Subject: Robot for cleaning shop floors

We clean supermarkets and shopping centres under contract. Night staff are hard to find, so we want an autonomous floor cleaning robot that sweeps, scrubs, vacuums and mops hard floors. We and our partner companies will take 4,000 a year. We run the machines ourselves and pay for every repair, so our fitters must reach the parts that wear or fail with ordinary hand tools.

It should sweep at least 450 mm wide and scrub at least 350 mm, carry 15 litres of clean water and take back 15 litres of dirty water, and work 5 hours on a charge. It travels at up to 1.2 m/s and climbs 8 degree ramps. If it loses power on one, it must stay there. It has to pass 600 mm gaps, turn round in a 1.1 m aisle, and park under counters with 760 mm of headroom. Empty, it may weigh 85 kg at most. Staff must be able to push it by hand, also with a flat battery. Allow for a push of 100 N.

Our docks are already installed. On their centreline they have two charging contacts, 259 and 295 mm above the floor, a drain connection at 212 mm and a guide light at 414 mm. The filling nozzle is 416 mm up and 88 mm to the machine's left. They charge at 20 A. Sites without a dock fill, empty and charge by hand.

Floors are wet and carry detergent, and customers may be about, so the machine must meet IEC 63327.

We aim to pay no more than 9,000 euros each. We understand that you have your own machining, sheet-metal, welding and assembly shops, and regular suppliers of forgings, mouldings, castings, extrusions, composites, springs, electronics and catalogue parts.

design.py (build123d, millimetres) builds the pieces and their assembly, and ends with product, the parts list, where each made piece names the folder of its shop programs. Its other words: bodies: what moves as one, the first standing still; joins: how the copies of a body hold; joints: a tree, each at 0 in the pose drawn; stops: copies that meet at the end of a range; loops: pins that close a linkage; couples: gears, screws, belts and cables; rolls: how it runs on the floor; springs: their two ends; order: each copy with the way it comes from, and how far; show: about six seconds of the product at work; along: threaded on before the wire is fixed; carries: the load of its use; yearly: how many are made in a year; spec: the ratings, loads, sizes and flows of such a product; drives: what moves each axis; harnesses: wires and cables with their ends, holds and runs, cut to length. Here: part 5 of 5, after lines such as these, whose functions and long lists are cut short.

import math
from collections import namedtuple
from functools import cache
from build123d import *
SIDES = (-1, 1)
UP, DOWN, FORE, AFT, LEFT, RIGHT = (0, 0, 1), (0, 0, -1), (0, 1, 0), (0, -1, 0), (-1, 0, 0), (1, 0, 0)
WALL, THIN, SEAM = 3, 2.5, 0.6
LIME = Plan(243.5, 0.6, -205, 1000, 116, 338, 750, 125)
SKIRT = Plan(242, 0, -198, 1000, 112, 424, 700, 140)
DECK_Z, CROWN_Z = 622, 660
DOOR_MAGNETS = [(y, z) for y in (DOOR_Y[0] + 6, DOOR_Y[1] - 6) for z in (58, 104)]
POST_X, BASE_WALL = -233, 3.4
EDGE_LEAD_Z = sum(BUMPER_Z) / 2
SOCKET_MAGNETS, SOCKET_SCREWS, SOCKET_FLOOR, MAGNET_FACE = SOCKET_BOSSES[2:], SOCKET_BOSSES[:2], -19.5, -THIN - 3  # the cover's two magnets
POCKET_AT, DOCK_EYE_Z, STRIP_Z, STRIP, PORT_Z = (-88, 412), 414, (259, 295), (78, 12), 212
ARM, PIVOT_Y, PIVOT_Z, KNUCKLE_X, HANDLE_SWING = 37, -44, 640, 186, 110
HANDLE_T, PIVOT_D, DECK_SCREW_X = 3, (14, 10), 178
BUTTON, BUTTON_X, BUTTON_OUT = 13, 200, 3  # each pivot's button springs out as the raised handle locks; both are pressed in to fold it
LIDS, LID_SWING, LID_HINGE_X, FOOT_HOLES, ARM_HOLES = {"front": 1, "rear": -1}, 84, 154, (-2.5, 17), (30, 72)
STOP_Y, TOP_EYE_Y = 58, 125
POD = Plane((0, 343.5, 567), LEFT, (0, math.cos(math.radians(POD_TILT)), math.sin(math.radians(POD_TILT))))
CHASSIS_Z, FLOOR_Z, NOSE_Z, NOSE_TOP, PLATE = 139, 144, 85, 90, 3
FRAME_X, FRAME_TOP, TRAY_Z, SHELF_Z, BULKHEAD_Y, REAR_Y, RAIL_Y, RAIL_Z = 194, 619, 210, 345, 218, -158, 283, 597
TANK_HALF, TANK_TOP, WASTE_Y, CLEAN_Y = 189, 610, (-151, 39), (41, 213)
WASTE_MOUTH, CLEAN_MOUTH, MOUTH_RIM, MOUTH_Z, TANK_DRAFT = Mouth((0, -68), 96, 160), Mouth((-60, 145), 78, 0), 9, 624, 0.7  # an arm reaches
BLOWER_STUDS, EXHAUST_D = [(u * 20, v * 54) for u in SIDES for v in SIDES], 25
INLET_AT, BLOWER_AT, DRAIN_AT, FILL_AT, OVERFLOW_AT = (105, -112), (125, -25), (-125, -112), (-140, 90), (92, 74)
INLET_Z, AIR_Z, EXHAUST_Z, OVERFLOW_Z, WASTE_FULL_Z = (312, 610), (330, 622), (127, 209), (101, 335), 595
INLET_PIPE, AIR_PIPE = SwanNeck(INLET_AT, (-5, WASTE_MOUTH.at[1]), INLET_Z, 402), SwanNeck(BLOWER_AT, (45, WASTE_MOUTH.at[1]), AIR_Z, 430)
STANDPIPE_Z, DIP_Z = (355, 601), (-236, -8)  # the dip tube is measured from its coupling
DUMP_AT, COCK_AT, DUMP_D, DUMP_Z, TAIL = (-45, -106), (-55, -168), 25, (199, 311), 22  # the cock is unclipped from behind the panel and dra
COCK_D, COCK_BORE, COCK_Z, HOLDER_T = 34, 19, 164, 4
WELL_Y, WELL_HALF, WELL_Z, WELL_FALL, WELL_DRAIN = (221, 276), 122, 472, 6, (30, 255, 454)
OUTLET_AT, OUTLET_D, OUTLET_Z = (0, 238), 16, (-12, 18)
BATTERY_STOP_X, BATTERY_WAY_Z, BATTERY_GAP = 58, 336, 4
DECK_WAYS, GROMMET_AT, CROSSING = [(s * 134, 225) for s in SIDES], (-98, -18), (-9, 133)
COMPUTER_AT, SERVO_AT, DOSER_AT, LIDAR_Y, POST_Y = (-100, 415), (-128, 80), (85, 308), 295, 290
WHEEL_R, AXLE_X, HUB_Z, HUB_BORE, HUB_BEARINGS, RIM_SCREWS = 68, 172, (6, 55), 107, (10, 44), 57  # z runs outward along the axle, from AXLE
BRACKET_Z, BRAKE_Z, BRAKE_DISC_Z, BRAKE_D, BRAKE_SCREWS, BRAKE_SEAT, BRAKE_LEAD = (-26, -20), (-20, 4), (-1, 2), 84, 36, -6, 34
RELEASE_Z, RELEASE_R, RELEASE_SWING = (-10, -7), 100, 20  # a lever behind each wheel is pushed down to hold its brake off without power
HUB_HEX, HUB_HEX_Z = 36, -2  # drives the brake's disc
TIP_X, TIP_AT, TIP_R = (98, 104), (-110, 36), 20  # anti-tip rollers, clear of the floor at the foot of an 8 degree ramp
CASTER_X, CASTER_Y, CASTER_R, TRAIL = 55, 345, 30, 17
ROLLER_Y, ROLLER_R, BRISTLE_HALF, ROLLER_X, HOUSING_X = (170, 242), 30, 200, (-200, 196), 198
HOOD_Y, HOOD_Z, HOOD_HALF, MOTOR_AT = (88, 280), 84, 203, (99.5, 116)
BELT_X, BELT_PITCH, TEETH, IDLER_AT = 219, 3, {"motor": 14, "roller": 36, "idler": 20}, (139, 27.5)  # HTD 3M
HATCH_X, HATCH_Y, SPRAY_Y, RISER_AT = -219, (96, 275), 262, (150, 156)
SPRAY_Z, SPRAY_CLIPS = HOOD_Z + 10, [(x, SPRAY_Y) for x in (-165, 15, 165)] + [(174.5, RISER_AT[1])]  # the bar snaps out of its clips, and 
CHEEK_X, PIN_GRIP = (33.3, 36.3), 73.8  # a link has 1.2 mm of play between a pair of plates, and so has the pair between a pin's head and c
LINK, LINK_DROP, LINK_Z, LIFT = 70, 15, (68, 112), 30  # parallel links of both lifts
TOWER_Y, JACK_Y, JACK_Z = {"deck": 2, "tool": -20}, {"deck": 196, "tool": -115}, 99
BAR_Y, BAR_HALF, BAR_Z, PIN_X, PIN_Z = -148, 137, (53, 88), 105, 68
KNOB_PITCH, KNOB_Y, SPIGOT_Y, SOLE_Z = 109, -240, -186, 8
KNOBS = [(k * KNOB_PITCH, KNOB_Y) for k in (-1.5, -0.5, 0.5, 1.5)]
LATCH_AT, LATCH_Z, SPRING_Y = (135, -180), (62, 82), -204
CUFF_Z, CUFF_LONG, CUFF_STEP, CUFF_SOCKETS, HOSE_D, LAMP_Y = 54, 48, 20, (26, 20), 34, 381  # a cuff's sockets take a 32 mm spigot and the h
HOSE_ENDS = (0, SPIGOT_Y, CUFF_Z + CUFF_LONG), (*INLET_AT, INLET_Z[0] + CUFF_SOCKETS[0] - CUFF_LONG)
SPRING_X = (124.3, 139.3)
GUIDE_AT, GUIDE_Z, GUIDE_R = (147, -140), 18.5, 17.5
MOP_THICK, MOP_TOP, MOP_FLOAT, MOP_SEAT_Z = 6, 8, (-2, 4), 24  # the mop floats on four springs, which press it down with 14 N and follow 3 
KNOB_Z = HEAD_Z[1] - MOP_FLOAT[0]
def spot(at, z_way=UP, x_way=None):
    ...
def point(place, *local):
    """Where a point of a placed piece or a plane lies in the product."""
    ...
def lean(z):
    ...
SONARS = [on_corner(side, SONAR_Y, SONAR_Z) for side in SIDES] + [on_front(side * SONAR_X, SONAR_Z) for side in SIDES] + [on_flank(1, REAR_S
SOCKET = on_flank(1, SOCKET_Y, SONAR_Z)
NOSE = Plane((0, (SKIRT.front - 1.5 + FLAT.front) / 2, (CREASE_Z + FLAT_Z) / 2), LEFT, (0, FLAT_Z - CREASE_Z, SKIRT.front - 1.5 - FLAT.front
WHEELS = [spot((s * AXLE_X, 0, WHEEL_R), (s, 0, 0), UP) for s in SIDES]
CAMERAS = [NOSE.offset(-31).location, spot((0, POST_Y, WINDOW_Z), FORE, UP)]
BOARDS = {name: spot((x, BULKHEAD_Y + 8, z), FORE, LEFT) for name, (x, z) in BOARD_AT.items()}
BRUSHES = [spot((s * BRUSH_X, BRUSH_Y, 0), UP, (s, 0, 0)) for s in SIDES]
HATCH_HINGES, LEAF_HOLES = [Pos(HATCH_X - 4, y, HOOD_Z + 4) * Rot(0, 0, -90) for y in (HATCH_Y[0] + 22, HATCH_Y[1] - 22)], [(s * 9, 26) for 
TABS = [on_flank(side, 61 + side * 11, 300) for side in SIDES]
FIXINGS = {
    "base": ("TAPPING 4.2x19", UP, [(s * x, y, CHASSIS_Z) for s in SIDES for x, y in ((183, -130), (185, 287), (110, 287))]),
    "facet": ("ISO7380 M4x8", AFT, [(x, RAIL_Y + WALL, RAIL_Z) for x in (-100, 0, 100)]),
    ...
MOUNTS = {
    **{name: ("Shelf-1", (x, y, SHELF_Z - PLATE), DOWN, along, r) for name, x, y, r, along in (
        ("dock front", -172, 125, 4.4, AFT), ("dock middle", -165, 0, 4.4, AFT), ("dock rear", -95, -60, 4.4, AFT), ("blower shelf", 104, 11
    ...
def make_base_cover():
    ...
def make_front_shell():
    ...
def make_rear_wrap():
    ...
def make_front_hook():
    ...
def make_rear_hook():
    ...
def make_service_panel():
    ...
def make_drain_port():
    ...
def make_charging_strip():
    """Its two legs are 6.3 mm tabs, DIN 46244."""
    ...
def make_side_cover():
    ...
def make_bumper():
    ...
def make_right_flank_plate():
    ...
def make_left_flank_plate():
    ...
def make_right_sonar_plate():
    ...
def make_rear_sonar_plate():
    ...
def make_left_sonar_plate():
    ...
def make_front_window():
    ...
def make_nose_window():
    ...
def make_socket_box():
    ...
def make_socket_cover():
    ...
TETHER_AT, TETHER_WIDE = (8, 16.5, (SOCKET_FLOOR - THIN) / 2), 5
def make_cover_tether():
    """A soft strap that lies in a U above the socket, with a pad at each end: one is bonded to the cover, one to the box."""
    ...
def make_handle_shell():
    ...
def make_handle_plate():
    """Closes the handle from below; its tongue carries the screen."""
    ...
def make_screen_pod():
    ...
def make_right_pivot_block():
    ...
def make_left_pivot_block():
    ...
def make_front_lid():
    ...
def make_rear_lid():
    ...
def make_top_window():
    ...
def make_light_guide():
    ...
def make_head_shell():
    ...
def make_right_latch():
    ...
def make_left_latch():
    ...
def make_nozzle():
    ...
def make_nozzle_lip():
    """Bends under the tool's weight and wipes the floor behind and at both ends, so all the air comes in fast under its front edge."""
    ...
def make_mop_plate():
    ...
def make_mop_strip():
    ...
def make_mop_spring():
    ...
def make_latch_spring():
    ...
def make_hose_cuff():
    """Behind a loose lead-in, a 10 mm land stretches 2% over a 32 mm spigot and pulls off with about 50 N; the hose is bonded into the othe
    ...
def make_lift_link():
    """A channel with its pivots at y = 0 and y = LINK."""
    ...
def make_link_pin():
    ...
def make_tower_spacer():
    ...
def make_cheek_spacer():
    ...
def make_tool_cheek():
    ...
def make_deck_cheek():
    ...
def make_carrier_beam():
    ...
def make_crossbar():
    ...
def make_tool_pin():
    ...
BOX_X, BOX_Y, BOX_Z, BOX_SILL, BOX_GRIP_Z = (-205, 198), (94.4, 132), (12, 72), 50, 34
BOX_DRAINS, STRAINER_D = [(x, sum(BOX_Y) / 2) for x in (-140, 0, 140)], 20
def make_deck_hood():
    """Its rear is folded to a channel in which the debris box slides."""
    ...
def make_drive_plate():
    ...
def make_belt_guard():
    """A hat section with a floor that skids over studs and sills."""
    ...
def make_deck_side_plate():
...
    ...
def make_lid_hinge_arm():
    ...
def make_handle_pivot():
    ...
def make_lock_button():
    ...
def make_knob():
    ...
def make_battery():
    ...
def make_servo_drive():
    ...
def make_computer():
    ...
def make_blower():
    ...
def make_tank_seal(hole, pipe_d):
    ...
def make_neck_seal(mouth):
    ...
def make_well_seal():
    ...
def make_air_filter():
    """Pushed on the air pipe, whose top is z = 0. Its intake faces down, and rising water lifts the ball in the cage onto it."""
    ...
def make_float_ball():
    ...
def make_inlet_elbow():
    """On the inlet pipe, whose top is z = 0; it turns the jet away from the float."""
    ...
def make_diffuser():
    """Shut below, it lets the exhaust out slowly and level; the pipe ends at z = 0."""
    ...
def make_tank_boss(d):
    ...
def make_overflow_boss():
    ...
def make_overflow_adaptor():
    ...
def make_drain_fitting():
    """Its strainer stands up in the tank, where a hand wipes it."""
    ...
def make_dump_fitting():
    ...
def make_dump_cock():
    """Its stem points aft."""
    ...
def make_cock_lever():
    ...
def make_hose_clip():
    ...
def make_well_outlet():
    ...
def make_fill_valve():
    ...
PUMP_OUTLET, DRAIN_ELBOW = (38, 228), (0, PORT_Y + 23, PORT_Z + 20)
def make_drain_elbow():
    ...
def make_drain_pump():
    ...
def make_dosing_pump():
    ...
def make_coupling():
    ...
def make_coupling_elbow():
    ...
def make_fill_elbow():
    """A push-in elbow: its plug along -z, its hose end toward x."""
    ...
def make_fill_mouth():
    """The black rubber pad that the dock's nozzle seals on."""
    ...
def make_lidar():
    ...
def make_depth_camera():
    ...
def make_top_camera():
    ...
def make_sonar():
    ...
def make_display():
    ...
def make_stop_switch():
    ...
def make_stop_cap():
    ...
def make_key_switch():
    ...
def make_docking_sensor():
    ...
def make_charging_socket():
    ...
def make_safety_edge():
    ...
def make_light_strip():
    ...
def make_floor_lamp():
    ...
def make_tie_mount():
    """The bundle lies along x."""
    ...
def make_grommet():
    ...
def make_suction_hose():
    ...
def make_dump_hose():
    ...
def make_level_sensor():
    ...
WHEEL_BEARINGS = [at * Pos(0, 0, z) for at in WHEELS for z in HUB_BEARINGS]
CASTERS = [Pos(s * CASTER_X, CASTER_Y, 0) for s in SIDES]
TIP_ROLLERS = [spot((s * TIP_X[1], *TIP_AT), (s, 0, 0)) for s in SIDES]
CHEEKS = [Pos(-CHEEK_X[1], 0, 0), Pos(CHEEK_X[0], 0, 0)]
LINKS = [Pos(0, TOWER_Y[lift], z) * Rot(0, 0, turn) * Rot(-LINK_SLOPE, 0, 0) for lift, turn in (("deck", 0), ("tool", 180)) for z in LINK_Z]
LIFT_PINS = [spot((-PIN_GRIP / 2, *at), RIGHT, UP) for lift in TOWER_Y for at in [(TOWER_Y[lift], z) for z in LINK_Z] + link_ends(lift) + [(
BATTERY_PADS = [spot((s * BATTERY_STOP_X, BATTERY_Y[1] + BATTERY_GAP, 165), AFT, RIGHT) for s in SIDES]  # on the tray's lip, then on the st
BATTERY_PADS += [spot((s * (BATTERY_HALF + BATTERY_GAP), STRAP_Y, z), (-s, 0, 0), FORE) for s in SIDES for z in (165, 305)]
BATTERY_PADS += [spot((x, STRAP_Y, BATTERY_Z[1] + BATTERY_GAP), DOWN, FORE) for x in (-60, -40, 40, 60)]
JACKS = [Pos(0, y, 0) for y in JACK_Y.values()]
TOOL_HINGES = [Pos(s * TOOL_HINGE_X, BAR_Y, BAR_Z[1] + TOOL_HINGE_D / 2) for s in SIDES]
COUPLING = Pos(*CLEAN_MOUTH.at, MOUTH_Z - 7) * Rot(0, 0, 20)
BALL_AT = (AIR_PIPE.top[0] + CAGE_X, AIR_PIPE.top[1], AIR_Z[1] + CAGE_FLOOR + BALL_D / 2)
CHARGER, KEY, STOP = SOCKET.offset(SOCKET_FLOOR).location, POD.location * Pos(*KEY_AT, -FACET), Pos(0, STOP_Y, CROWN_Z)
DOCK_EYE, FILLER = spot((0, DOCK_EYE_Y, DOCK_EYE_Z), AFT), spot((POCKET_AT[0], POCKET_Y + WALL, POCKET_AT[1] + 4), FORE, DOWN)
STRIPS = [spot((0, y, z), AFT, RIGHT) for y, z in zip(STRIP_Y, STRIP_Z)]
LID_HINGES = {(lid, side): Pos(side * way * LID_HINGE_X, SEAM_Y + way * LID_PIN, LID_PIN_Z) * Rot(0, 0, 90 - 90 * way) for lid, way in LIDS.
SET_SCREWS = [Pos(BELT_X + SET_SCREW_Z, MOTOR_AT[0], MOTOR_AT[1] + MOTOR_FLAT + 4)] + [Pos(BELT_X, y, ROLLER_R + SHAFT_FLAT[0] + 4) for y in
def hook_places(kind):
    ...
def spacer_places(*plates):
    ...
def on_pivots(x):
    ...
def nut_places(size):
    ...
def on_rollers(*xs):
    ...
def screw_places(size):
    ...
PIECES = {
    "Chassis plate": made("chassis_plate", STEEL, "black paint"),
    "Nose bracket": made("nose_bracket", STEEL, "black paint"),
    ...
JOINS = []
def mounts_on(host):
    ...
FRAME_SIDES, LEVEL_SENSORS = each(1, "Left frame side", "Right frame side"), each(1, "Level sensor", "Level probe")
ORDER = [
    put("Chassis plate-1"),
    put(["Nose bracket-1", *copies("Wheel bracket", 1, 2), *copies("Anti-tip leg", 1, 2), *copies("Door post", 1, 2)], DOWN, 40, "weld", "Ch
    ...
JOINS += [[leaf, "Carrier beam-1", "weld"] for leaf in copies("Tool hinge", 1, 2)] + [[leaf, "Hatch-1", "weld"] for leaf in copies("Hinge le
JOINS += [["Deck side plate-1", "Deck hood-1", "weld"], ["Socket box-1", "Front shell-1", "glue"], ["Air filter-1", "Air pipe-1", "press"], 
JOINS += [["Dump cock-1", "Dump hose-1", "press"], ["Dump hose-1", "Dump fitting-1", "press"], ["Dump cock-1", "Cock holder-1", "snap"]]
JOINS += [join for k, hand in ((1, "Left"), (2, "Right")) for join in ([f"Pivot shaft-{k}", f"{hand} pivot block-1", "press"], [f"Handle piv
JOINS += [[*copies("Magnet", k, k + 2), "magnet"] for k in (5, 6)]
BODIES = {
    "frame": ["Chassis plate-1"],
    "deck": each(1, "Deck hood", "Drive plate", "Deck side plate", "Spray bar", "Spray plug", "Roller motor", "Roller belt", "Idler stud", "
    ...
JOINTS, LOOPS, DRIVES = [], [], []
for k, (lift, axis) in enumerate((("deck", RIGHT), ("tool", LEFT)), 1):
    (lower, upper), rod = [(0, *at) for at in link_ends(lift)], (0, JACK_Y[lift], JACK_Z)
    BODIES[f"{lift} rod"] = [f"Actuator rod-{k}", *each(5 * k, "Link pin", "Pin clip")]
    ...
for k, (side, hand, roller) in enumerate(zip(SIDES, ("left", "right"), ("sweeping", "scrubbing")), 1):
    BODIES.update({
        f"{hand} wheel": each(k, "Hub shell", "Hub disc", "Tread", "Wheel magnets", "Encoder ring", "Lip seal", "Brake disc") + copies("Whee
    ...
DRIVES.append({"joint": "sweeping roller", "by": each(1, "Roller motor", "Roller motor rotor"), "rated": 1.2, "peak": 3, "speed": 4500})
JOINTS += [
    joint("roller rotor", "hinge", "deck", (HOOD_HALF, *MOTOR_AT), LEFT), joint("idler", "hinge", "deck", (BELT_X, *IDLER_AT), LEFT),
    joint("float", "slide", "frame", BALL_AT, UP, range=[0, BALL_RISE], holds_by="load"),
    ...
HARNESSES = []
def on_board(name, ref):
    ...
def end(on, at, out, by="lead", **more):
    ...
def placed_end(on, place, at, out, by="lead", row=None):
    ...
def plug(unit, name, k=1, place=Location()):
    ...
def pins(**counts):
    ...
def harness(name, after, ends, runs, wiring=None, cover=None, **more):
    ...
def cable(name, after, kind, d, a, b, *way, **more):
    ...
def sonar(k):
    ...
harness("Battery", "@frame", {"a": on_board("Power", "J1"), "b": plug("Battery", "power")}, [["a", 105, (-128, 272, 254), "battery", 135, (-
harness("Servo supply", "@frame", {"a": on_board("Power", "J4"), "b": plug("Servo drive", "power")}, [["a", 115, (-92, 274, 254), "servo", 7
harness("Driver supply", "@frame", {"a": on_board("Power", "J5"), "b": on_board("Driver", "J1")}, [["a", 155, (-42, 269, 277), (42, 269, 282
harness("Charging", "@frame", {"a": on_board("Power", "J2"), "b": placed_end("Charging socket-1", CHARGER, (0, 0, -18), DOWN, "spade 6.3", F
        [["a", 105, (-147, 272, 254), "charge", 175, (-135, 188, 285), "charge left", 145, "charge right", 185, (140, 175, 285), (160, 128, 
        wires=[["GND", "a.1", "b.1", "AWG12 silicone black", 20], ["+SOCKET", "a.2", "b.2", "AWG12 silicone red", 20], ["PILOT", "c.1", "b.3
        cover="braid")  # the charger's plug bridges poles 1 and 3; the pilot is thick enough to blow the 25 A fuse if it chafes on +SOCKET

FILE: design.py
harness("Dock", "@rear", {"a": on_board("Power", "J3"), **{name: placed_end(f"Charging strip-{k}", STRIPS[k - 1], (0.4 - STRIP[0] / 2, 0, -13), DOWN, "spade 6.3") for k, name in enumerate("bc", 1)}},
        [["a", 105, (-163, 272, 254), "dock", 175, (-155, 185, 280), "dock front", 130, "dock middle", 110, "dock rear"], ["dock rear", 195, (-76, -100, 295), (-68, -135, 268), "b"], ["dock rear", 180, (-72, -100, 318), (-62, -132, 296), "c"]],
        ("AWG12 silicone", 20, "b.1", "c.1"))
harness("Key", "@frame", {"a": on_board("Power", "J6"), "b": placed_end("Key switch-1", KEY, (0, 0, -22), DOWN, "spade 2.8", RIGHT)},
        [["a", 165, (-120, 262, 358), (-50, 252, 362), "key low", 55, "key high", 210, (10, 250, 460), (85, 275, 450), "b"]], ("AWG20", 3, *pins(b=2)))

# Bus
harness("Logic", "@frame", {"a": on_board("Power", "J9"), "b": on_board("Control", "J1")}, [["a", 165, (-62, 272, 358), (-12, 270, 410), "b"]], ("AWG22", 0.5, *pins(b=10)), "twisted")
harness("Computer", "@frame", {"a": on_board("Power", "J8"), "b": plug("Computer", "power")}, [["a", 85, (-107, 272, 366), "b"]], ("AWG22", 1.3, *pins(b=4)), "twisted")
harness("Driver bus", "@frame", {"a": on_board("Control", "J2"), "b": on_board("Driver", "J7")}, [["a", 55, (65, 254, 363), "b"]], ("AWG26", 0.05, *pins(b=3)), "twisted")
harness("Servo bus", "@frame", {"a": on_board("Power", "J10"), "b": plug("Servo drive", "bus")}, [["a", 225, (-90, 250, 248), (-58, 228, 222), (-62, 200, 200), (-115, 180, 180), "b"]], ("AWG24", [1, 0.05, 0.05, 1], *pins(b=4)), "twisted")
harness("Battery bus", "@frame", {"a": on_board("Power", "J11"), "b": plug("Battery", "bus")}, [["a", 215, (-100, 254, 252), (-56, 240, 236), (-56, 205, 234), (-100, 178, 228), "b"]], ("AWG26", 0.05, *pins(b=3)), "twisted")

# Motors. A hub motor's cable has three 0.75 mm2 phases and five 0.14 mm2 cores; its kind names one size
MOTOR_CORES = [[net, str(k), str(k), colour, amps] for k, (net, colour, amps) in enumerate((("U", "yellow 0.75 mm2", 6), ("V", "green 0.75 mm2", 6), ("W", "blue 0.75 mm2", 6), ("+5V", "red", 0.05), ("GND", "black", 0.05),
                                                                                           ("DATA+", "white", 0.01), ("DATA-", "grey", 0.01), ("HEAT", "brown", 0.01)), 1)]
for k, hand, way in ((1, "left", (310, (-102, -6, 88), (-102, -16, FLOOR_Z), (-112, -48, 172), (-124, -36, 195))),
                     (2, "right", (200, (102, -3, 84), (106, -8, 116), "crossing", 135, "crossing left", 205, (-76, -12, 128), (-93, -16, FLOOR_Z), (-100, -48, 186), (-120, -38, 214)))):
    cable(f"{hand.title()} hub motor", "Servo drive-1", "8x0.14 hybrid motor cable", 5.4, placed_end(f"Wheel stator-{k}", WHEELS[k - 1] * CABLE_WAY.location, (0, 0, TERMINAL), DOWN), {**plug("Servo drive", hand), "fitted_in_place": True},
          way[0], *(point(WHEELS[k - 1], 0, 0, z) for z in (10, -20, AXLE_END)), *way[1:], cores=MOTOR_CORES)
for k, hand, way in ((1, "left", (165, (-116, -8, 110), (-104, -11, FLOOR_Z), (-124, -28, 166))),
                     (2, "right", (85, (122, 4, 110), "crossing", 135, "crossing left", 140, (-76, -5, 128), (-95, -10, FLOOR_Z), (-104, -20, 170)))):
    cable(f"{hand.title()} brake", "Servo drive-1", "2x0.25 PUR cable", 4.2, placed_end(f"Wheel brake-{k}", WHEELS[k - 1], (BRAKE_LEAD, 0, BRAKE_Z[0]), DOWN), plug("Servo drive", f"{hand} brake"), *way,
          cores=[["BRAKE+", "1", "1", "brown", 0.5], ["BRAKE-", "2", "2", "blue", 0.5]])
harness("Blower", "@frame", {"a": on_board("Driver", "J2"), "b": end("Blower-1", (BLOWER_AT[0], BLOWER_AT[1] + 34, 270), FORE)},
        [["a", 95, (96, 262, 252), "blower", 190, (100, 185, 285), "blower shelf", 130, (116, 60, 300), "b"]], (["AWG16"] * 2 + ["AWG22"] * 2, [8, 8, 0.01, 0.01], *pins(b=4)))
harness("Roller motor", "@frame", {"a": on_board("Driver", "J3"), "b": end("Roller motor-1", (125, MOTOR_AT[0], MOTOR_AT[1] + 28.5), UP)},
        [["a", 95, (118, 262, 252), "roller", 210, (122, 150, 238), (124, 98, 200), "b"]], (["AWG18 flex"] * 2 + ["AWG22 flex"] * 2, [4.2, 4.2, 0.01, 0.01], *pins(b=4)))
harness("Lifts", "@frame", {"a": on_board("Driver", "J4"), "b": end("Actuator-1", (18, JACK_Y["deck"], 270), RIGHT), "c": end("Actuator-2", (0, JACK_Y["tool"], 298), UP)},
        [["a", 90, (137, 256, 250), "lifts", 115, (115, 200, 262), "lifts fork"], ["lifts fork", 70, "b"], ["lifts fork", 170, (45, 190, 300), "lift front", 145, "lift rear", 115, (8, -105, 330), "c"]], ("AWG22", 0.5, *pins(b=2, c=2)), "braid")
harness("Side brushes", "Floor lamp-1", {"a": {**on_board("Driver", "J5"), "after": "@frame"}, **{name: placed_end(f"Brush motor-{k}", BRUSHES[k - 1], (-66, 0, NOSE_TOP + 12.5), LEFT) for k, name in enumerate("bc", 1)}},
        [["a", 125, (150, 272, 245), "brush tray", 175, (50, 252, 222), (42, 230, 190), "brushes"], ["brushes", 130, (40, 322, 115), "brush cross", 130, (-80, 345, 100), "b"], ["brushes", 140, (62, 335, 120), "c"]], ("AWG22", 0.6, *pins(b=2, c=2)), "braid")
harness("Pumps", "@frame", {"a": on_board("Driver", "J6"), "b": end("Drain pump-1", (DRAIN_AT[0], DRAIN_AT[1] + 21, 185), FORE), "c": end("Dosing pump-1", (FRAME_X - 75, *DOSER_AT), LEFT),
                            "d": end("Fill valve-1", (FILL_AT[0] + 13, FILL_AT[1], SHELF_Z - 47), RIGHT)},
        [["a", 130, (172, 256, 290), (166, 248, 240), "pumps", 175, (152, 185, 285), "pumps right"], ["pumps right", 100, (92, 110, 318), "c"], ["pumps right", 145, "pumps left"],
         ["pumps left", 130, (-100, 110, 322), "d"], ["pumps left", 170, (-92, 105, 333), "drain", 210, (-120, -66, 230), "b"]], ("AWG22", 1, *pins(b=2, c=2, d=2)), "braid")

# Sensors, lamps and controls
harness("Nose", "Floor lamp-1", {"a": {**on_board("Control", "J5"), "after": "@frame"}, "b": end("Floor lamp-1", (60, LAMP_Y + 5, NOSE_Z - 2.5), FORE), "c": end("Safety edge-1", (0, SKIRT.front - 0.4, EDGE_LEAD_Z), AFT)},
        [["a", 145, (50, 256, 355), "bumper drop", 165, (20, 232, 190), "bumper", 125, (42, 320, 120), "nose"], ["nose", 65, (60, 396, 88), "b"], ["nose", 135, (50, 402, 92), (10, 402, 66), "c"]], ("AWG24", 0.15, *pins(b=2, c=2)), "braid")
harness("Left sonars", "@frame", {"a": on_board("Control", "J3"), "b": sonar(1), "c": sonar(3)},
        [["a", 95, (25, 248, 358), "sonar drop", 150, (-20, 258, 232), "sonar tray"], ["sonar tray", 115, (-105, 282, 270), "c"], ["sonar tray", 105, "sonar corner", 135, (-203, 240, 280), "b"]], ("AWG26", 0.03, *pins(b=4, c=4)), "braid")
harness("Right sonars", "@frame", {"a": on_board("Control", "J4"), "b": sonar(5), "c": sonar(2), "d": sonar(4)},
        [["a", 85, (118, 254, 380), "sonars"], ["sonars", 190, (172, 262, 360), (132, 292, 300), "d"], ["sonars", 170, (200, 236, 360), "c"], ["sonars", 135, (196, 230, 368), "flank front", 145, "flank rear", 170, (204, -62, 325), "b"]],
        ("AWG26", 0.03, *pins(b=4, c=4, d=4)), "braid")
harness("Levels", "@frame", {"a": on_board("Control", "J6"), **{name: placed_end(LEVEL_SENSORS[k - 1], LEVELS[k - 1], (0, 0, 8), UP) for k, name in enumerate("bc", 1)}},
        [["a", 105, (10, 246, 462), "levels top", 125, "levels", 95, (-196, 226, 466), "levels side"], ["levels side", 140, "levels rear", 225, (-205, -55, 485), (-205, -88, 545), "b"], ["levels side", 120, (-208, 110, 415), "c"]], ("AWG26", 0.02, *pins(b=3, c=3)), "braid")
LAMP_PLUG = (0, REAR_Y - 4, 465)  # an in-line pair on the rear frame, reached through the service opening; the docking sensor's loop lets the panel stand off to be unplugged
harness("Tail", "@rear", {"a": on_board("Control", "J7"), "b": end("Rear frame-1", LAMP_PLUG, RIGHT, "JST SM 2", row=UP), "c": plug("Docking sensor", "signal", 1, DOCK_EYE)},
        [["a", 90, (115, 248, 460), "tail", 125, (196, 230, 462), "tail front", 145, "tail side", 320, (198, -118, 450), (155, -163, 440), "tail bar"], ["tail bar", 55, "b"],
         ["tail bar", 190, (40, -165, 445), (75, -165, 415), (45, -162, 390), (15, -152, 405), "c"]], ("AWG24", 0.15, *pins(b=2, c=3)), "braid")
harness("Rear lamp", "Light strip-1", {"a": end("Light strip-1", (0, LIME.rear + lean(609) + 7, 609), DOWN, row=RIGHT), "b": end("Rear frame-1", LAMP_PLUG, LEFT, "JST SM 2", row=UP, mates="Tail.b", after="@wrap")},
        [["a", 200, (-20, -162, 530), (-45, -164, 485), "b"]], wires=[["+LAMPS", "a.1", "b.1", "AWG24 red", 0.15], ["REAR_LAMP", "a.2", "b.2", "AWG24 white", 0.15]], cover="sleeve")

harness("Lid", "@lid", {"a": on_board("Power", "J7"), "b": placed_end("Stop switch-1", STOP, (0, -8, -17), AFT), "c": end("Top camera-1", (0, TOP_EYE_Y - 15, 644), AFT), "d": plug("Computer", "top")},
        [["b", 65, "lid"], ["c", 195, (42, 70, 645), (25, 30, 646), "lid"], ["lid", 130, (-115, 33, 640), "deck rear", 90, "deck front", 130, (-137, 210, 643), (*DECK_WAYS[0], DECK_Z), "lid high", 75, "lid low"],
         ["lid low", 145, (-148, 285, 440), "d"], ["lid low", 205, (-165, 240, 450), (-160, 258, 372), "a"]], ("AWG24 flex", [1.1, 1.1, 0.1, 0.1], *pins(b=4)), cables=[{"kind": "USB cable", "d": 3, "from": "c", "to": "d", "amps": 0.2}])
cable("Lidar", "@frame", "USB cable", 3, plug("Lidar", "usb", 1, Pos(0, LIDAR_Y, TRAY_Z)), plug("Computer", "lidar"), 190, (-25, 303, 275), (-52, 292, 365), amps=0.4)
cable("Front camera", "@frame", "USB cable", 3, plug("Depth camera", "usb", 2, CAMERAS[1]), plug("Computer", "front"), 95, (-28, 298, 420), amps=0.4)
cable("Nose camera", "Floor lamp-1", "USB cable", 3, plug("Depth camera", "usb", 1, CAMERAS[0]), {**plug("Computer", "nose"), "after": "@frame"},
      125, (-75, 350, 135), "camera", 165, (-30, 232, 190), "camera rise", 170, (-70, 290, 360), amps=0.4)
INLINE = (-FRAME_X - 4.5, 25, 520)  # an in-line plug and socket, tied to the frame side that their ends name
SCREEN_CORES = [[net, str(k), str(k), colour, amps] for k, (net, colour, amps) in enumerate((("VBUS", "red", 0.01), ("USB-", "white", 0.01), ("USB+", "green", 0.01), ("GND", "black", 0.01),
                                                                                            ("+SCREEN", "orange", 0.25), ("GND", "blue", 0.25)), 1)]
harness("Display link", "@frame", {"a": on_board("Power", "J13"), "b": end("Left frame side-1", INLINE, FORE, "Micro-Fit 2x3", row=UP), "c": plug("Computer", "display")},
        [["b", 155, "screen front"], ["screen front", 225, (-180, 262, 470), (-132, 290, 425), "c"], ["screen front", 240, (-192, 240, 490), (-176, 256, 385), "a"]], ("AWG24", 0.25, "b.5", "b.6"),
        cables=[{"kind": "4x0.08 screened USB cable", "d": 3, "from": "b", "to": "c", "cores": SCREEN_CORES[:4]}])
cable("Display", mounts_on("Handle plate-1")[0], "6x0.08 screened USB cable", 3.4, placed_end("Display-1", POD.location, (0, 76, -12), DOWN),
      end("Left frame side-1", INLINE, AFT, "Micro-Fit 2x3", row=UP, mates="Display link.b", after="@handle"),
      120, (-25, 272, 628), "grip", 195, (-170, 254, 630), "arm", 400, (-194, -15, 630), (-199, -34, 605), (-202, -68, 560), (-200, -40, 520), cores=SCREEN_CORES)


def hose(name, after, kind, d, a, b, *way):
    cable(name, after, kind, d, end(*a, "fitting"), end(*b, "fitting"), *way)


DOSER_BARBS = [(FRAME_X - 18, DOSER_AT[0] + 30, DOSER_AT[1] + s * 12) for s in SIDES]
hose("Fill hose", "@rear", "PU hose 8x6", 8, ("Fill valve-1", (FILL_AT[0], FILL_AT[1] - 28, SHELF_Z - 22), AFT), ("Fill elbow-1", point(FILLER, 20, 0, 5.5), DOWN),
     350, (-112, -40, 305), (-94, -125, 296), (-88, -164, 335), (-88, -164, 370))
hose("Sump hose", "@frame", "corrugated PP hose 20x16", 20, ("Drain fitting-1", (*DRAIN_AT, SHELF_Z - 25), DOWN), ("Drain pump-1", (*DRAIN_AT, 240), UP), 80)
hose("Drain hose", "@rear", "PU hose 12x9", 12, ("Drain pump-1", (DRAIN_AT[0] + PUMP_OUTLET[0], DRAIN_AT[1], PUMP_OUTLET[1]), UP), ("Drain elbow-1", DRAIN_ELBOW, UP), 240, (-44, -142, 318))  # its arch lets the panel stand well off
hose("Feed hose", "Coupling elbow-1", "PU hose 6x4", 6, ("Coupling elbow-1", point(COUPLING, 46, 0, 28.5), tuple(Plane(COUPLING).x_dir)), ("Dosing pump-1", DOSER_BARBS[1], FORE),
     236, (95, 205, 643), (*DECK_WAYS[1], DECK_Z), "feed high", 145, "feed low", 230, (186, 240, 350), (186, 216, 320))
hose("Well hose", "@top", "silicone hose 12x9", 12, ("Well-1", WELL_DRAIN, DOWN), ("Well outlet-1", (*OUTLET_AT, FLOOR_Z + OUTLET_Z[1]), UP), 305, (30, 260, 400), (10, 248, 300))
hose("Spray hose", "@frame", "PU hose 6x4", 6, ("Dosing pump-1", DOSER_BARBS[0], FORE), ("Spray bar-1", (*RISER_AT, RISER_TOP), UP), 220, (172, 160, 280), (152, 158, 185))


if __name__ == "__main__":
    assembly = Compound(children=[
        Location() * make_chassis_plate(),  # Chassis plate-1
        Location() * make_nose_bracket(),  # Nose bracket-1
        Location() * make_camera_bracket(),  # Camera bracket-1
        Location() * make_battery_tray(),  # Battery tray-1
        *[Pos(s * BATTERY_STOP_X, 0, 0) * make_battery_stop() for s in SIDES],  # Battery stop
        Location() * make_battery_strap(),  # Battery strap-1
        *[at * make_battery_pad() for at in BATTERY_PADS],  # Battery pad
        Location() * make_drip_hood(),  # Drip hood-1
        Location() * make_left_frame_side(),  # Left frame side-1
        Location() * make_right_frame_side(),  # Right frame side-1
        Location() * make_shelf(),  # Shelf-1
        Location() * make_bulkhead(),  # Bulkhead-1
        Location() * make_sensor_tray(),  # Sensor tray-1
        Location() * make_camera_post(),  # Camera post-1
        Location() * make_front_rail(),  # Front rail-1
        Location() * make_rear_frame(),  # Rear frame-1
        *[at * make_wheel_bracket() for at in WHEELS],  # Wheel bracket
        *[at * make_link_tower() for at in CHEEKS],  # Link tower
        *[at * make_tower_spacer() for at in spacer_places("tower")],  # Tower spacer
        *[Pos(0, y, 0) * make_door_post() for y, _ in DOOR_MAGNETS[::2]],  # Door post
        *[tab.location * make_shell_tab() for tab in TABS],  # Shell tab
        *[at * make_axle() for at in WHEELS],  # Axle
        *[at * make_hub_shell() for at in WHEELS],  # Hub shell
        *[at * make_hub_disc() for at in WHEELS],  # Hub disc
        *[at * make_tread() for at in WHEELS],  # Tread
        *[at * make_wheel_stator() for at in WHEELS],  # Wheel stator
        *[at * Pos(0, 0, MAGNETS_Z[0]) * make_ring(HUB_BORE - 0.05, 97, MAGNETS_Z[1] - MAGNETS_Z[0]) for at in WHEELS],  # Wheel magnets
        *[at * Pos(0, 0, HUB_BEARINGS[1]) * make_ring(54, 42.2, 4) for at in WHEELS],  # Encoder ring
        *[at * make_ring(20.4, 15, 9) for at in WHEEL_BEARINGS],  # Wheel bearing inner
        *[at * make_ring(32, 20.6, 9) for at in WHEEL_BEARINGS],  # Wheel bearing outer
        *[at * Pos(0, 0, HUB_HEX_Z) * make_ring(26, 19, 4) for at in WHEELS],  # Lip seal
        *[at * Pos(0, 0, STATOR_END) * make_axle_circlip() for at in WHEELS],  # Axle circlip
        *[at * spot((0, 0, HUB_BEARINGS[1]), DOWN, RIGHT) * make_spring_washer() for at in WHEELS],  # Spring washer
        *[at * make_wheel_brake() for at in WHEELS],  # Wheel brake
        *[at * make_brake_disc() for at in WHEELS],  # Brake disc
        *[at * Rot(0, 0, s * (90 - RELEASE_SWING / 2)) * make_brake_lever() for s, at in zip(SIDES, WHEELS)],  # Brake lever
        *[at * spot((0, 0, BRACKET_Z[0]), DOWN) * make_ring(30, 17, 3) for at in WHEELS],  # Axle washer
        *[at * spot((0, 0, BRACKET_Z[0] - 3), DOWN) * make_lock_nut(16, 24, 14.8, 19.6) for at in WHEELS],  # Axle nut
        *[Pos(x, 0, 0) * make_anti_tip_leg() for x in (-TIP_X[1], TIP_X[0])],  # Anti-tip leg
        *[at * make_roller_stud(8, 7, 3) for at in TIP_ROLLERS],  # Anti-tip stud
        *[at * make_anti_tip_roller() for at in TIP_ROLLERS],  # Anti-tip roller
        *[at * make_axle_key() for at in WHEELS],  # Axle key
        *[at * make_caster_plate() for at in CASTERS],  # Caster plate
        *[at * make_caster_fork() for at in CASTERS],  # Caster fork
        *[at * spot((0, -TRAIL, CASTER_R), RIGHT) * make_caster_wheel() for at in CASTERS],  # Caster wheel
        *[at * make_brush_motor() for at in BRUSHES],  # Brush motor
        *[at * make_brush_shaft() for at in BRUSHES],  # Brush shaft
        *[at * make_brush_hub() for at in BRUSHES],  # Brush hub
        *[at * make_side_bristles() for at in BRUSHES],  # Side bristles
        *[at * make_lift_link() for at in LINKS],  # Lift link
        *[at * make_link_pin() for at in LIFT_PINS],  # Link pin
        *[at * spot((s * 31, y, 0), (s, 0, 0)) * make_link_bush() for at in LINKS for y in (0, LINK) for s in SIDES],  # Link bush
        *[at * Pos(0, 0, PIN_GRIP + 0.025) * make_e_clip() for at in LIFT_PINS],  # Pin clip
        *[at * make_jack_case() for at in JACKS],  # Actuator
        *[at * make_jack_rod() for at in JACKS],  # Actuator rod
        Location() * make_deck_hood(),  # Deck hood-1
        Location() * make_drive_plate(),  # Drive plate-1
        Location() * make_deck_side_plate(),  # Deck side plate-1
        Location() * make_spray_bar(),  # Spray bar-1
        Location() * make_hatch(),  # Hatch-1
        Location() * make_carrier_beam(),  # Carrier beam-1
        Location() * make_crossbar(),  # Crossbar-1
        spot((SPRAY_START, SPRAY_Y, SPRAY_Z), RIGHT) * make_spray_plug(),  # Spray plug-1
        *[Pos(*at, SPRAY_Z) * make_spray_clip() for at in SPRAY_CLIPS],  # Spray clip
        *[at * make_deck_cheek() for at in CHEEKS],  # Deck cheek
        *[at * make_tool_cheek() for at in CHEEKS],  # Tool cheek
        *[at * make_cheek_spacer() for at in spacer_places("deck", "tool")],  # Cheek spacer
        Location() * make_hatch_skirt(),  # Hatch skirt-1
        *[at * make_hinge_leaf(True) for at in HATCH_HINGES],  # Hinge
        *[at * Rot(90, 0, 0) * make_hinge_leaf(False) for at in HATCH_HINGES],  # Hinge leaf
        *[at * make_tool_hinge(True) for at in TOOL_HINGES],  # Tool hinge
        *[at * make_tool_hinge(False) for at in TOOL_HINGES],  # Tool hinge leaf
        Location() * make_belt_guard(),  # Belt guard-1
        Location() * make_box_rail(),  # Box rail-1
        *[at * make_bearing_housing() for at in on_rollers(HOUSING_X)],  # Bearing housing
        *[at * make_drive_shaft() for at in on_rollers(HOUSING_X)],  # Drive shaft
        *[at * make_ring(12.5, 8, 7) for at in on_rollers(HOUSING_X + 1, HOUSING_X + 8)],  # Drive bearing inner
        *[at * spot((0, 0, s * 7), (0, 0, -s)) * make_flanged_ring() for at in on_rollers(HOUSING_X + 8) for s in SIDES],  # Drive bearing outer
        *[at * spot((-10, 0, DOG_Z), RIGHT) * make_ring(3, 0, 20) for at in on_rollers(HOUSING_X)],  # Drive dog
        Location() * make_roller_motor(),  # Roller motor-1
        spot((HOOD_HALF - 59.9, *MOTOR_AT), RIGHT) * make_roller_rotor(),  # Roller motor rotor-1
        spot((BELT_X, *MOTOR_AT), RIGHT, UP) * make_motor_pulley(),  # Motor pulley-1
        *[at * make_set_screw() for at in SET_SCREWS],  # Set screw
        *[at * make_roller_pulley() for at in on_rollers(BELT_X)],  # Roller pulley
        spot((HOOD_HALF + 3, *IDLER_AT), RIGHT) * make_roller_stud(6, 7.5, 7.5),  # Idler stud-1
        spot((BELT_X, *IDLER_AT), RIGHT) * make_idler_pulley(),  # Idler pulley-1
        spot((HOOD_HALF, *IDLER_AT), LEFT, UP) * make_nut(6, 10, 3),  # Idler nut-1
        Location() * make_roller_belt(),  # Roller belt-1
        *[at * make_roller_core() for at in on_rollers(0)],  # Roller core
        *[spot((x, y, ROLLER_R), (-s, 0, 0), UP) * make_roller_plug() for y in ROLLER_Y for s, x in zip(SIDES, ROLLER_X)],  # Roller plug
        on_rollers(sum(ROLLER_X) / 2)[0] * make_bristles(10),  # Sweeping bristles-1
        on_rollers(sum(ROLLER_X) / 2)[1] * make_bristles(18),  # Scrubbing bristles-1
        *[at * make_ring(8, 0, 36) for at in on_rollers(-HOOD_HALF - 14.5)],  # Idle stub
        *[at * make_ring(12.5, 8, 7) for at in on_rollers(-HOOD_HALF - 14.5)],  # Idle bearing inner
        *[at * make_ring(22, 12.7, 7) for at in on_rollers(-HOOD_HALF - 14.5)],  # Idle bearing outer
        *[spot((-HOOD_HALF - 3, y, ROLLER_R), LEFT, AFT) * make_end_block() for y in ROLLER_Y],  # End block
        Location() * make_debris_box(),  # Debris box-1
        *[Pos(*at, BOX_Z[0]) * make_box_strainer() for at in BOX_DRAINS],  # Box strainer
        *[spot((s * PIN_X, BAR_Y - 10, PIN_Z), AFT) * make_tool_pin() for s in SIDES],  # Tool pin
        Location() * make_head_shell(),  # Head shell-1
        Location() * make_nozzle(),  # Nozzle-1
        Location() * make_nozzle_lip(),  # Nozzle lip-1
        Location() * make_mop_plate(),  # Mop plate-1
        Location() * make_mop_strip(),  # Mop strip-1
        *[Pos(x, y, MOP_THICK) * make_ring(4, 0, 50) for x, y in KNOBS],  # Mop stud
        *[Pos(x, y, MOP_TOP) * make_ring(6, 4.2, KNOB_Z - MOP_TOP) for x, y in KNOBS],  # Mop sleeve
        *[Pos(x, y, MOP_TOP) * make_mop_spring() for x, y in KNOBS],  # Mop spring
        *[Pos(x, y, KNOB_Z) * make_knob() for x, y in KNOBS],  # Knob
        Pos(-LATCH_AT[0], LATCH_AT[1], LATCH_Z[0]) * make_left_latch(),  # Left latch-1
        Pos(*LATCH_AT, LATCH_Z[0]) * make_right_latch(),  # Right latch-1
        *[Pos(x, y, z - 1) * make_ring(12, 4.3, 1) for x, y, z in FIXINGS["latches"][2]],  # Latch washer
        *[spot((s * SPRING_X[0], SPRING_Y, sum(LATCH_Z) / 2), (s, 0, 0)) * make_latch_spring() for s in SIDES],  # Latch spring
        *[spot((s * GUIDE_AT[0], GUIDE_AT[1], GUIDE_Z), RIGHT) * make_guide_wheel() for s in SIDES],  # Guide wheel
        *[spot((s * GUIDE_AT[0] - 13, GUIDE_AT[1], GUIDE_Z), RIGHT) * make_ring(4, 0, 26) for s in SIDES],  # Guide axle
        *[at * make_hose_cuff() for at in (Pos(0, SPIGOT_Y, CUFF_Z), spot((*INLET_AT, INLET_Z[0] + CUFF_SOCKETS[0]), DOWN))],  # Hose cuff
        Location() * make_suction_hose(),  # Suction hose-1
        *[spot(at, out, along) * make_tie_mount() for _, at, out, along, _ in MOUNTS.values()],  # Tie mount
        *[Pos(*at, FLOOR_Z) * make_grommet() for at in (GROMMET_AT, RISER_AT)],  # Grommet
        Location() * make_battery(),  # Battery-1
        Location() * make_servo_drive(),  # Servo drive-1
        Location() * make_computer(),  # Computer-1
        BOARDS["Power board"] * make_power_board(),  # Power board-1
        BOARDS["Driver board"] * make_driver_board(),  # Driver board-1
        BOARDS["Control board"] * make_control_board(),  # Control board-1
        *[spot((x, BULKHEAD_Y - 2, z), FORE) * make_ring(4.2, 3, 10) for x, _, z in FIXINGS["boards"][2]],  # Standoff
        Location() * make_waste_tank(),  # Waste tank-1
        Location() * make_clean_tank(),  # Clean tank-1
        Pos(*WASTE_MOUTH.at, MOUTH_Z) * make_waste_cap(),  # Waste cap-1
        Pos(*WASTE_MOUTH.at, MOUTH_Z) * make_cap_gasket(),  # Cap gasket-1
        Pos(*CLEAN_MOUTH.at, MOUTH_Z) * make_clean_cap(),  # Clean cap-1
        Pos(*WASTE_MOUTH.at, TANK_TOP + 6) * make_neck_seal(WASTE_MOUTH),  # Waste neck seal-1
        Pos(*CLEAN_MOUTH.at, TANK_TOP + 6) * make_neck_seal(CLEAN_MOUTH),  # Clean neck seal-1
        Location() * make_inlet_pipe(),  # Inlet pipe-1
        Pos(*INLET_PIPE.top, INLET_Z[1]) * make_inlet_elbow(),  # Inlet elbow-1
        Location() * make_air_pipe(),  # Air pipe-1
        COUPLING * Pos(0, 0, DIP_Z[0]) * make_dip_tube(),  # Dip tube-1
        COUPLING * Pos(0, 0, DIP_Z[0]) * make_foot_strainer(),  # Foot strainer-1
        *[Pos(*at, SHELF_Z) * make_tank_seal(38, 32) for at in (INLET_AT, BLOWER_AT)],  # Pipe seal
        *[Pos(*at, SHELF_Z) * make_tank_boss(BOSS_D) for at in (DRAIN_AT, FILL_AT)],  # Tank boss
        Pos(*OVERFLOW_AT, SHELF_Z) * make_overflow_boss(),  # Overflow boss-1
        Pos(*OVERFLOW_AT, STANDPIPE_Z[0]) * make_standpipe(),  # Standpipe-1
        Pos(*OVERFLOW_AT, SHELF_Z) * make_overflow_adaptor(),  # Overflow adaptor-1
        Pos(*OVERFLOW_AT, OVERFLOW_Z[0]) * make_overflow_pipe(),  # Overflow pipe-1
        *[at * Rot(180, 0, 0) * make_tank_seal(12, 7) for at in LEVELS],  # Sensor seal
        Pos(*AIR_PIPE.top, AIR_Z[1]) * make_air_filter(),  # Air filter-1
        Pos(*BALL_AT) * make_float_ball(),  # Float ball-1
        Pos(*BLOWER_AT) * make_blower(),  # Blower-1
        Pos(*BLOWER_AT, EXHAUST_Z[0]) * make_exhaust_pipe(),  # Exhaust pipe-1
        Pos(*BLOWER_AT, EXHAUST_Z[0]) * make_diffuser(),  # Diffuser-1
        *[Pos(*BLOWER_AT) * spot((*at, SHELF_Z), DOWN) * make_ring(4, 0, 12) for at in BLOWER_STUDS],  # Blower stud
        *[Pos(*BLOWER_AT) * spot((*at, SHELF_Z - PLATE - 3), DOWN) * make_lock_nut(4, 7, 3.2, 5) for at in BLOWER_STUDS],  # Blower nut
        Pos(*DRAIN_AT, SHELF_Z) * make_drain_fitting(),  # Drain fitting-1
        Pos(*DUMP_AT, SHELF_Z) * make_tank_boss(DUMP_BOSS_D),  # Dump boss-1
        Pos(*DUMP_AT, SHELF_Z) * make_dump_fitting(),  # Dump fitting-1
        Location() * make_dump_hose(),  # Dump hose-1
        *[Pos(*at, z + s * TAIL / 2) * make_hose_clip() for at, z, s in zip((COCK_AT, DUMP_AT), DUMP_Z, SIDES)],  # Hose clip
        Pos(*COCK_AT) * make_dump_cock(),  # Dump cock-1
        Pos(*COCK_AT, COCK_Z) * make_cock_lever(),  # Cock lever-1
        Pos(*COCK_AT) * make_cock_holder(),  # Cock holder-1
        Pos(*OUTLET_AT, FLOOR_Z) * make_well_outlet(),  # Well outlet-1
        Pos(*FILL_AT, SHELF_Z) * make_fill_valve(),  # Fill valve-1
        Pos(*DRAIN_AT) * make_drain_pump(),  # Drain pump-1
        Location() * make_dosing_pump(),  # Dosing pump-1
        COUPLING * make_coupling(),  # Coupling-1
        COUPLING * make_coupling_elbow(),  # Coupling elbow-1
        LEVELS[0] * make_level_sensor(),  # Level sensor-1
        LEVELS[1] * make_level_sensor(),  # Level probe-1
        Location() * make_base_cover(),  # Base cover-1
        Location() * make_front_shell(),  # Front shell-1
        Location() * make_side_cover(),  # Side cover-1
        Location() * make_rear_wrap(),  # Rear wrap-1
        *[at * make_front_hook() for at in hook_places("front")],  # Front hook
        *[at * make_rear_hook() for at in hook_places("rear")],  # Rear hook
        Location() * make_service_panel(),  # Service panel-1
        Location() * make_bumper(),  # Bumper-1
        Location() * make_safety_edge(),  # Safety edge-1
        SONARS[0].location * make_left_flank_plate(),  # Left flank plate-1
        SONARS[1].location * make_right_flank_plate(),  # Right flank plate-1
        SONARS[2].location * make_left_sonar_plate(),  # Left sonar plate-1
        SONARS[3].location * make_right_sonar_plate(),  # Right sonar plate-1
        SONARS[4].location * make_rear_sonar_plate(),  # Rear sonar plate-1
        *[seat.location * make_sonar() for seat in SONARS],  # Sonar
        Location() * make_front_window(),  # Front window-1
        NOSE.offset(-3).location * make_nose_window(),  # Nose window-1
        Pos(0, TOP_EYE_Y, CROWN_Z - 1.5) * make_top_window(),  # Top window-1
        *[at * make_depth_camera() for at in CAMERAS],  # Depth camera
        Location() * make_top_camera(),  # Top camera-1
        Pos(0, LIDAR_Y, TRAY_Z) * make_lidar(),  # Lidar-1
        SOCKET.location * make_socket_box(),  # Socket box-1
        SOCKET.location * make_socket_cover(),  # Socket cover-1
        SOCKET.location * spot(TETHER_AT, FORE, RIGHT) * make_cover_tether(),  # Cover tether-1
        CHARGER * make_charging_socket(),  # Charging socket-1
        *[at * make_ring(6, 0, 3) for at in [spot((POST_X, y, z), LEFT) for y, z in DOOR_MAGNETS] + [SOCKET.location * Pos(*at, MAGNET_FACE - z) for z in (0, 3) for at in SOCKET_MAGNETS]],  # Magnet
        Location() * make_drain_port(),  # Drain port-1
        Location() * make_drain_elbow(),  # Drain elbow-1
        *[at * make_charging_strip() for at in STRIPS],  # Charging strip

        FILLER * make_fill_elbow(),  # Fill elbow-1
        FILLER * Pos(0, 0, -6) * Rot(0, 0, 90) * make_fill_mouth(),  # Fill mouth-1
        DOCK_EYE * make_docking_sensor(),  # Docking sensor-1
        KEY * make_key_switch(),  # Key switch-1
        STOP * make_stop_switch(),  # Stop switch-1
        STOP * make_stop_cap(),  # Stop cap-1
        *[at * Pos(0, 0, -wall - 8) * make_nut(16, 24, 8) for at, wall in ((COUPLING, WALL), (CHARGER, THIN), (DOCK_EYE, WALL), (KEY, WALL), (STOP, THIN))],  # Panel nut
        Location() * make_light_guide(),  # Light guide-1
        Location() * make_light_strip(),  # Light strip-1
        Pos(0, LAMP_Y, NOSE_Z - 5) * make_floor_lamp(),  # Floor lamp-1
        Location() * make_top_deck(),  # Top deck-1
        Location() * make_front_lid(),  # Front lid-1
        Location() * make_rear_lid(),  # Rear lid-1
        Location() * make_well(),  # Well-1
        Pos(0, 0, FRAME_TOP - WELL_SKIRT / 2) * make_well_seal(),  # Well seal-1
        Location() * make_handle_shell(),  # Handle shell-1
        Location() * make_handle_plate(),  # Handle plate-1
        Location() * make_left_pivot_block(),  # Left pivot block-1
        Location() * make_right_pivot_block(),  # Right pivot block-1
        POD.location * make_screen_pod(),  # Screen pod-1
        POD.location * make_display(),  # Display-1
        *[at * make_handle_pivot() for at in on_pivots(KNUCKLE_X)],  # Handle pivot
        *[at * make_ring(PIVOT_D[1] + 0.04, 0, 24) for at in on_pivots(KNUCKLE_X - 16)],  # Pivot shaft
        *[at * make_lock_button() for at in on_pivots(BUTTON_X)],  # Lock button
        *[LID_HINGES[lid, -1] * make_lid_hinge(-1) for lid in LIDS],  # Left lid hinge
        *[LID_HINGES[lid, 1] * make_lid_hinge(1) for lid in LIDS],  # Right lid hinge
        *[at * make_lid_hinge_arm() for at in LID_HINGES.values()],  # Lid hinge arm
        *[at * make_clinch_nut(4, 7.9, 2) for at in nut_places("M4")],  # Clinch nut M4
        *[at * make_clinch_nut(3, 6.3, 1.5) for at in nut_places("M3")],  # Clinch nut M3
        *[at * make_screw("ISO10642 M3x8") for at in screw_places("ISO10642 M3x8")],  # Sunk screw M3x8
        *[at * make_screw("ISO7380 M3x10") for at in screw_places("ISO7380 M3x10")],  # Screw M3x10
        *[at * make_screw("ISO7380 M3x4") for at in screw_places("ISO7380 M3x4")],  # Screw M3x4
        *[at * make_screw("ISO7380 M3x6") for at in screw_places("ISO7380 M3x6")],  # Screw M3x6
        *[at * make_screw("ISO7380 M3x8") for at in screw_places("ISO7380 M3x8")],  # Screw M3x8
        *[at * make_screw("ISO7380 M4x6") for at in screw_places("ISO7380 M4x6")],  # Screw M4x6
        *[at * make_screw("ISO7380 M4x8") for at in screw_places("ISO7380 M4x8")],  # Screw M4x8
        *[at * make_screw("ISO7380 M5x8") for at in screw_places("ISO7380 M5x8")],  # Screw M5x8
        *[at * make_screw("ISO4762 M4x20") for at in screw_places("ISO4762 M4x20")],  # Cap screw M4x20
        *[at * make_screw("TAPPING 2.9x13") for at in screw_places("TAPPING 2.9x13")],  # Tapping screw 2.9x13
        *[at * make_screw("TAPPING 2.9x9.5") for at in screw_places("TAPPING 2.9x9.5")],  # Tapping screw 2.9x9.5
        *[at * make_screw("TAPPING 4.2x13") for at in screw_places("TAPPING 4.2x13")],  # Tapping screw 4.2x13
        *[at * make_screw("TAPPING 4.2x16") for at in screw_places("TAPPING 4.2x16")],  # Tapping screw 4.2x16
        *[at * make_screw("TAPPING 4.2x19") for at in screw_places("TAPPING 4.2x19")],  # Tapping screw 4.2x19
        *[at * make_screw("TAPPING 4.2x32") for at in screw_places("TAPPING 4.2x32")],  # Tapping screw 4.2x32
    ])

product = {
    "name": "Autonomous floor cleaning robot",
    "yearly": 4000,
    "pieces": PIECES,
    "bodies": BODIES,
    "joins": JOINS,
    "joints": JOINTS,
    "loops": LOOPS,
    "drives": DRIVES,
    "couples": [{"follows": follower, "drive": "sweeping roller", "between": [pulley, "Roller pulley-1"], "belt": "Roller belt-1", "crossed": True}
                for follower, pulley in (("roller rotor", "Motor pulley-1"), ("scrubbing roller", "Roller pulley-2"), ("idler", "Idler pulley-1"))],
    "stops": [{"joint": "handle", "at": 0, "between": ["Handle plate-1", "Top deck-1"]}, {"joint": "handle", "at": HANDLE_SWING, "between": ["Handle shell-1", "Right pivot block-1"]},
              {"joint": "front lid", "at": 0, "between": ["Front lid-1", "Top deck-1"]}, {"joint": "rear lid", "at": 0, "between": ["Rear lid-1", "Top deck-1"]},
              {"joint": "front lid", "at": LID_SWING, "between": ["Lid hinge arm-1", "Left lid hinge-1"]}, {"joint": "rear lid", "at": LID_SWING, "between": ["Lid hinge arm-3", "Left lid hinge-2"]},
              {"joint": "tool tilt", "at": 0, "between": ["Crossbar-1", "Carrier beam-1"]},
              {"joint": "mop", "at": MOP_FLOAT[0], "between": ["Knob-1", "Head shell-1"]}, {"joint": "mop", "at": MOP_FLOAT[1], "between": ["Mop plate-1", "Head shell-1"]}],
    "springs": [{"copy": f"Latch spring-{k}", "from": ["head", (side * SPRING_X[0], SPRING_Y, sum(LATCH_Z) / 2)], "to": [f"{hand} latch", (side * SPRING_X[1], SPRING_Y, sum(LATCH_Z) / 2)]}
                for k, side, hand in ((1, -1, "left"), (2, 1, "right"))]
    + [{"copy": f"Mop spring-{k}", "from": ["head", (*at, MOP_SEAT_Z)], "to": ["mop", (*at, MOP_TOP)]} for k, at in enumerate(KNOBS, 1)]
    + [{"copy": "Suction hose-1", "from": ["head", HOSE_ENDS[0]], "to": ["frame", HOSE_ENDS[1]]}],
    "rolls": {"along": FORE, "wheels": [[f"{hand} {wheel}", f"{piece}-{k}"] for k, hand in ((1, "left"), (2, "right")) for wheel, piece in (("wheel", "Tread"), ("caster", "Caster wheel"))]},
    "harnesses": HARNESSES,
    "order": ORDER,
    "carries": [{"on": ["Clean tank-1"], "newtons": 150}, {"on": ["Waste tank-1"], "newtons": 150}],
    "spec": {"grams": 75000, "size": [None, None, 682], "run_hours": 5,
             "volts": 25.6, "watts": 250,
             "loads": [{"joint": "handle", "newtons": 100}, {"in": "Waste tank-1", "bar": 0.15}],  # the tank's pressure is a vacuum
             "flows": [{"of": "air", "in": (0, SPIGOT_Y, 30), "out": (*BLOWER_AT, CHASSIS_Z), "bore": 20},
                       {"of": "water", "in": (*DUMP_AT, SHELF_Z), "out": (*COCK_AT, FLOOR_Z), "open": {"dump cock": 90}, "shut": {"dump cock": 0}, "bore": 16}]},
    "show": [{"move": {"deck lift": LIFT, "tool lift": LIFT}, "seconds": 1},
             {"move": {"roll": 150}, "seconds": 0.8},
             {"move": {"deck lift": 0, "tool lift": 0}, "light": True, "seconds": 1},
             {"move": {"roll": 800, "left brush": 1440, "right brush": 1440, "sweeping roller": 2880}, "seconds": 3, "steady": True},
             {"move": {"handle": HANDLE_SWING}, "seconds": 1},
             *({"move": {"left lock button": out, "right lock button": out}, "seconds": 0.3} for out in (BUTTON_OUT, 0)),
             {"move": {"handle": 0}, "seconds": 1}],
}
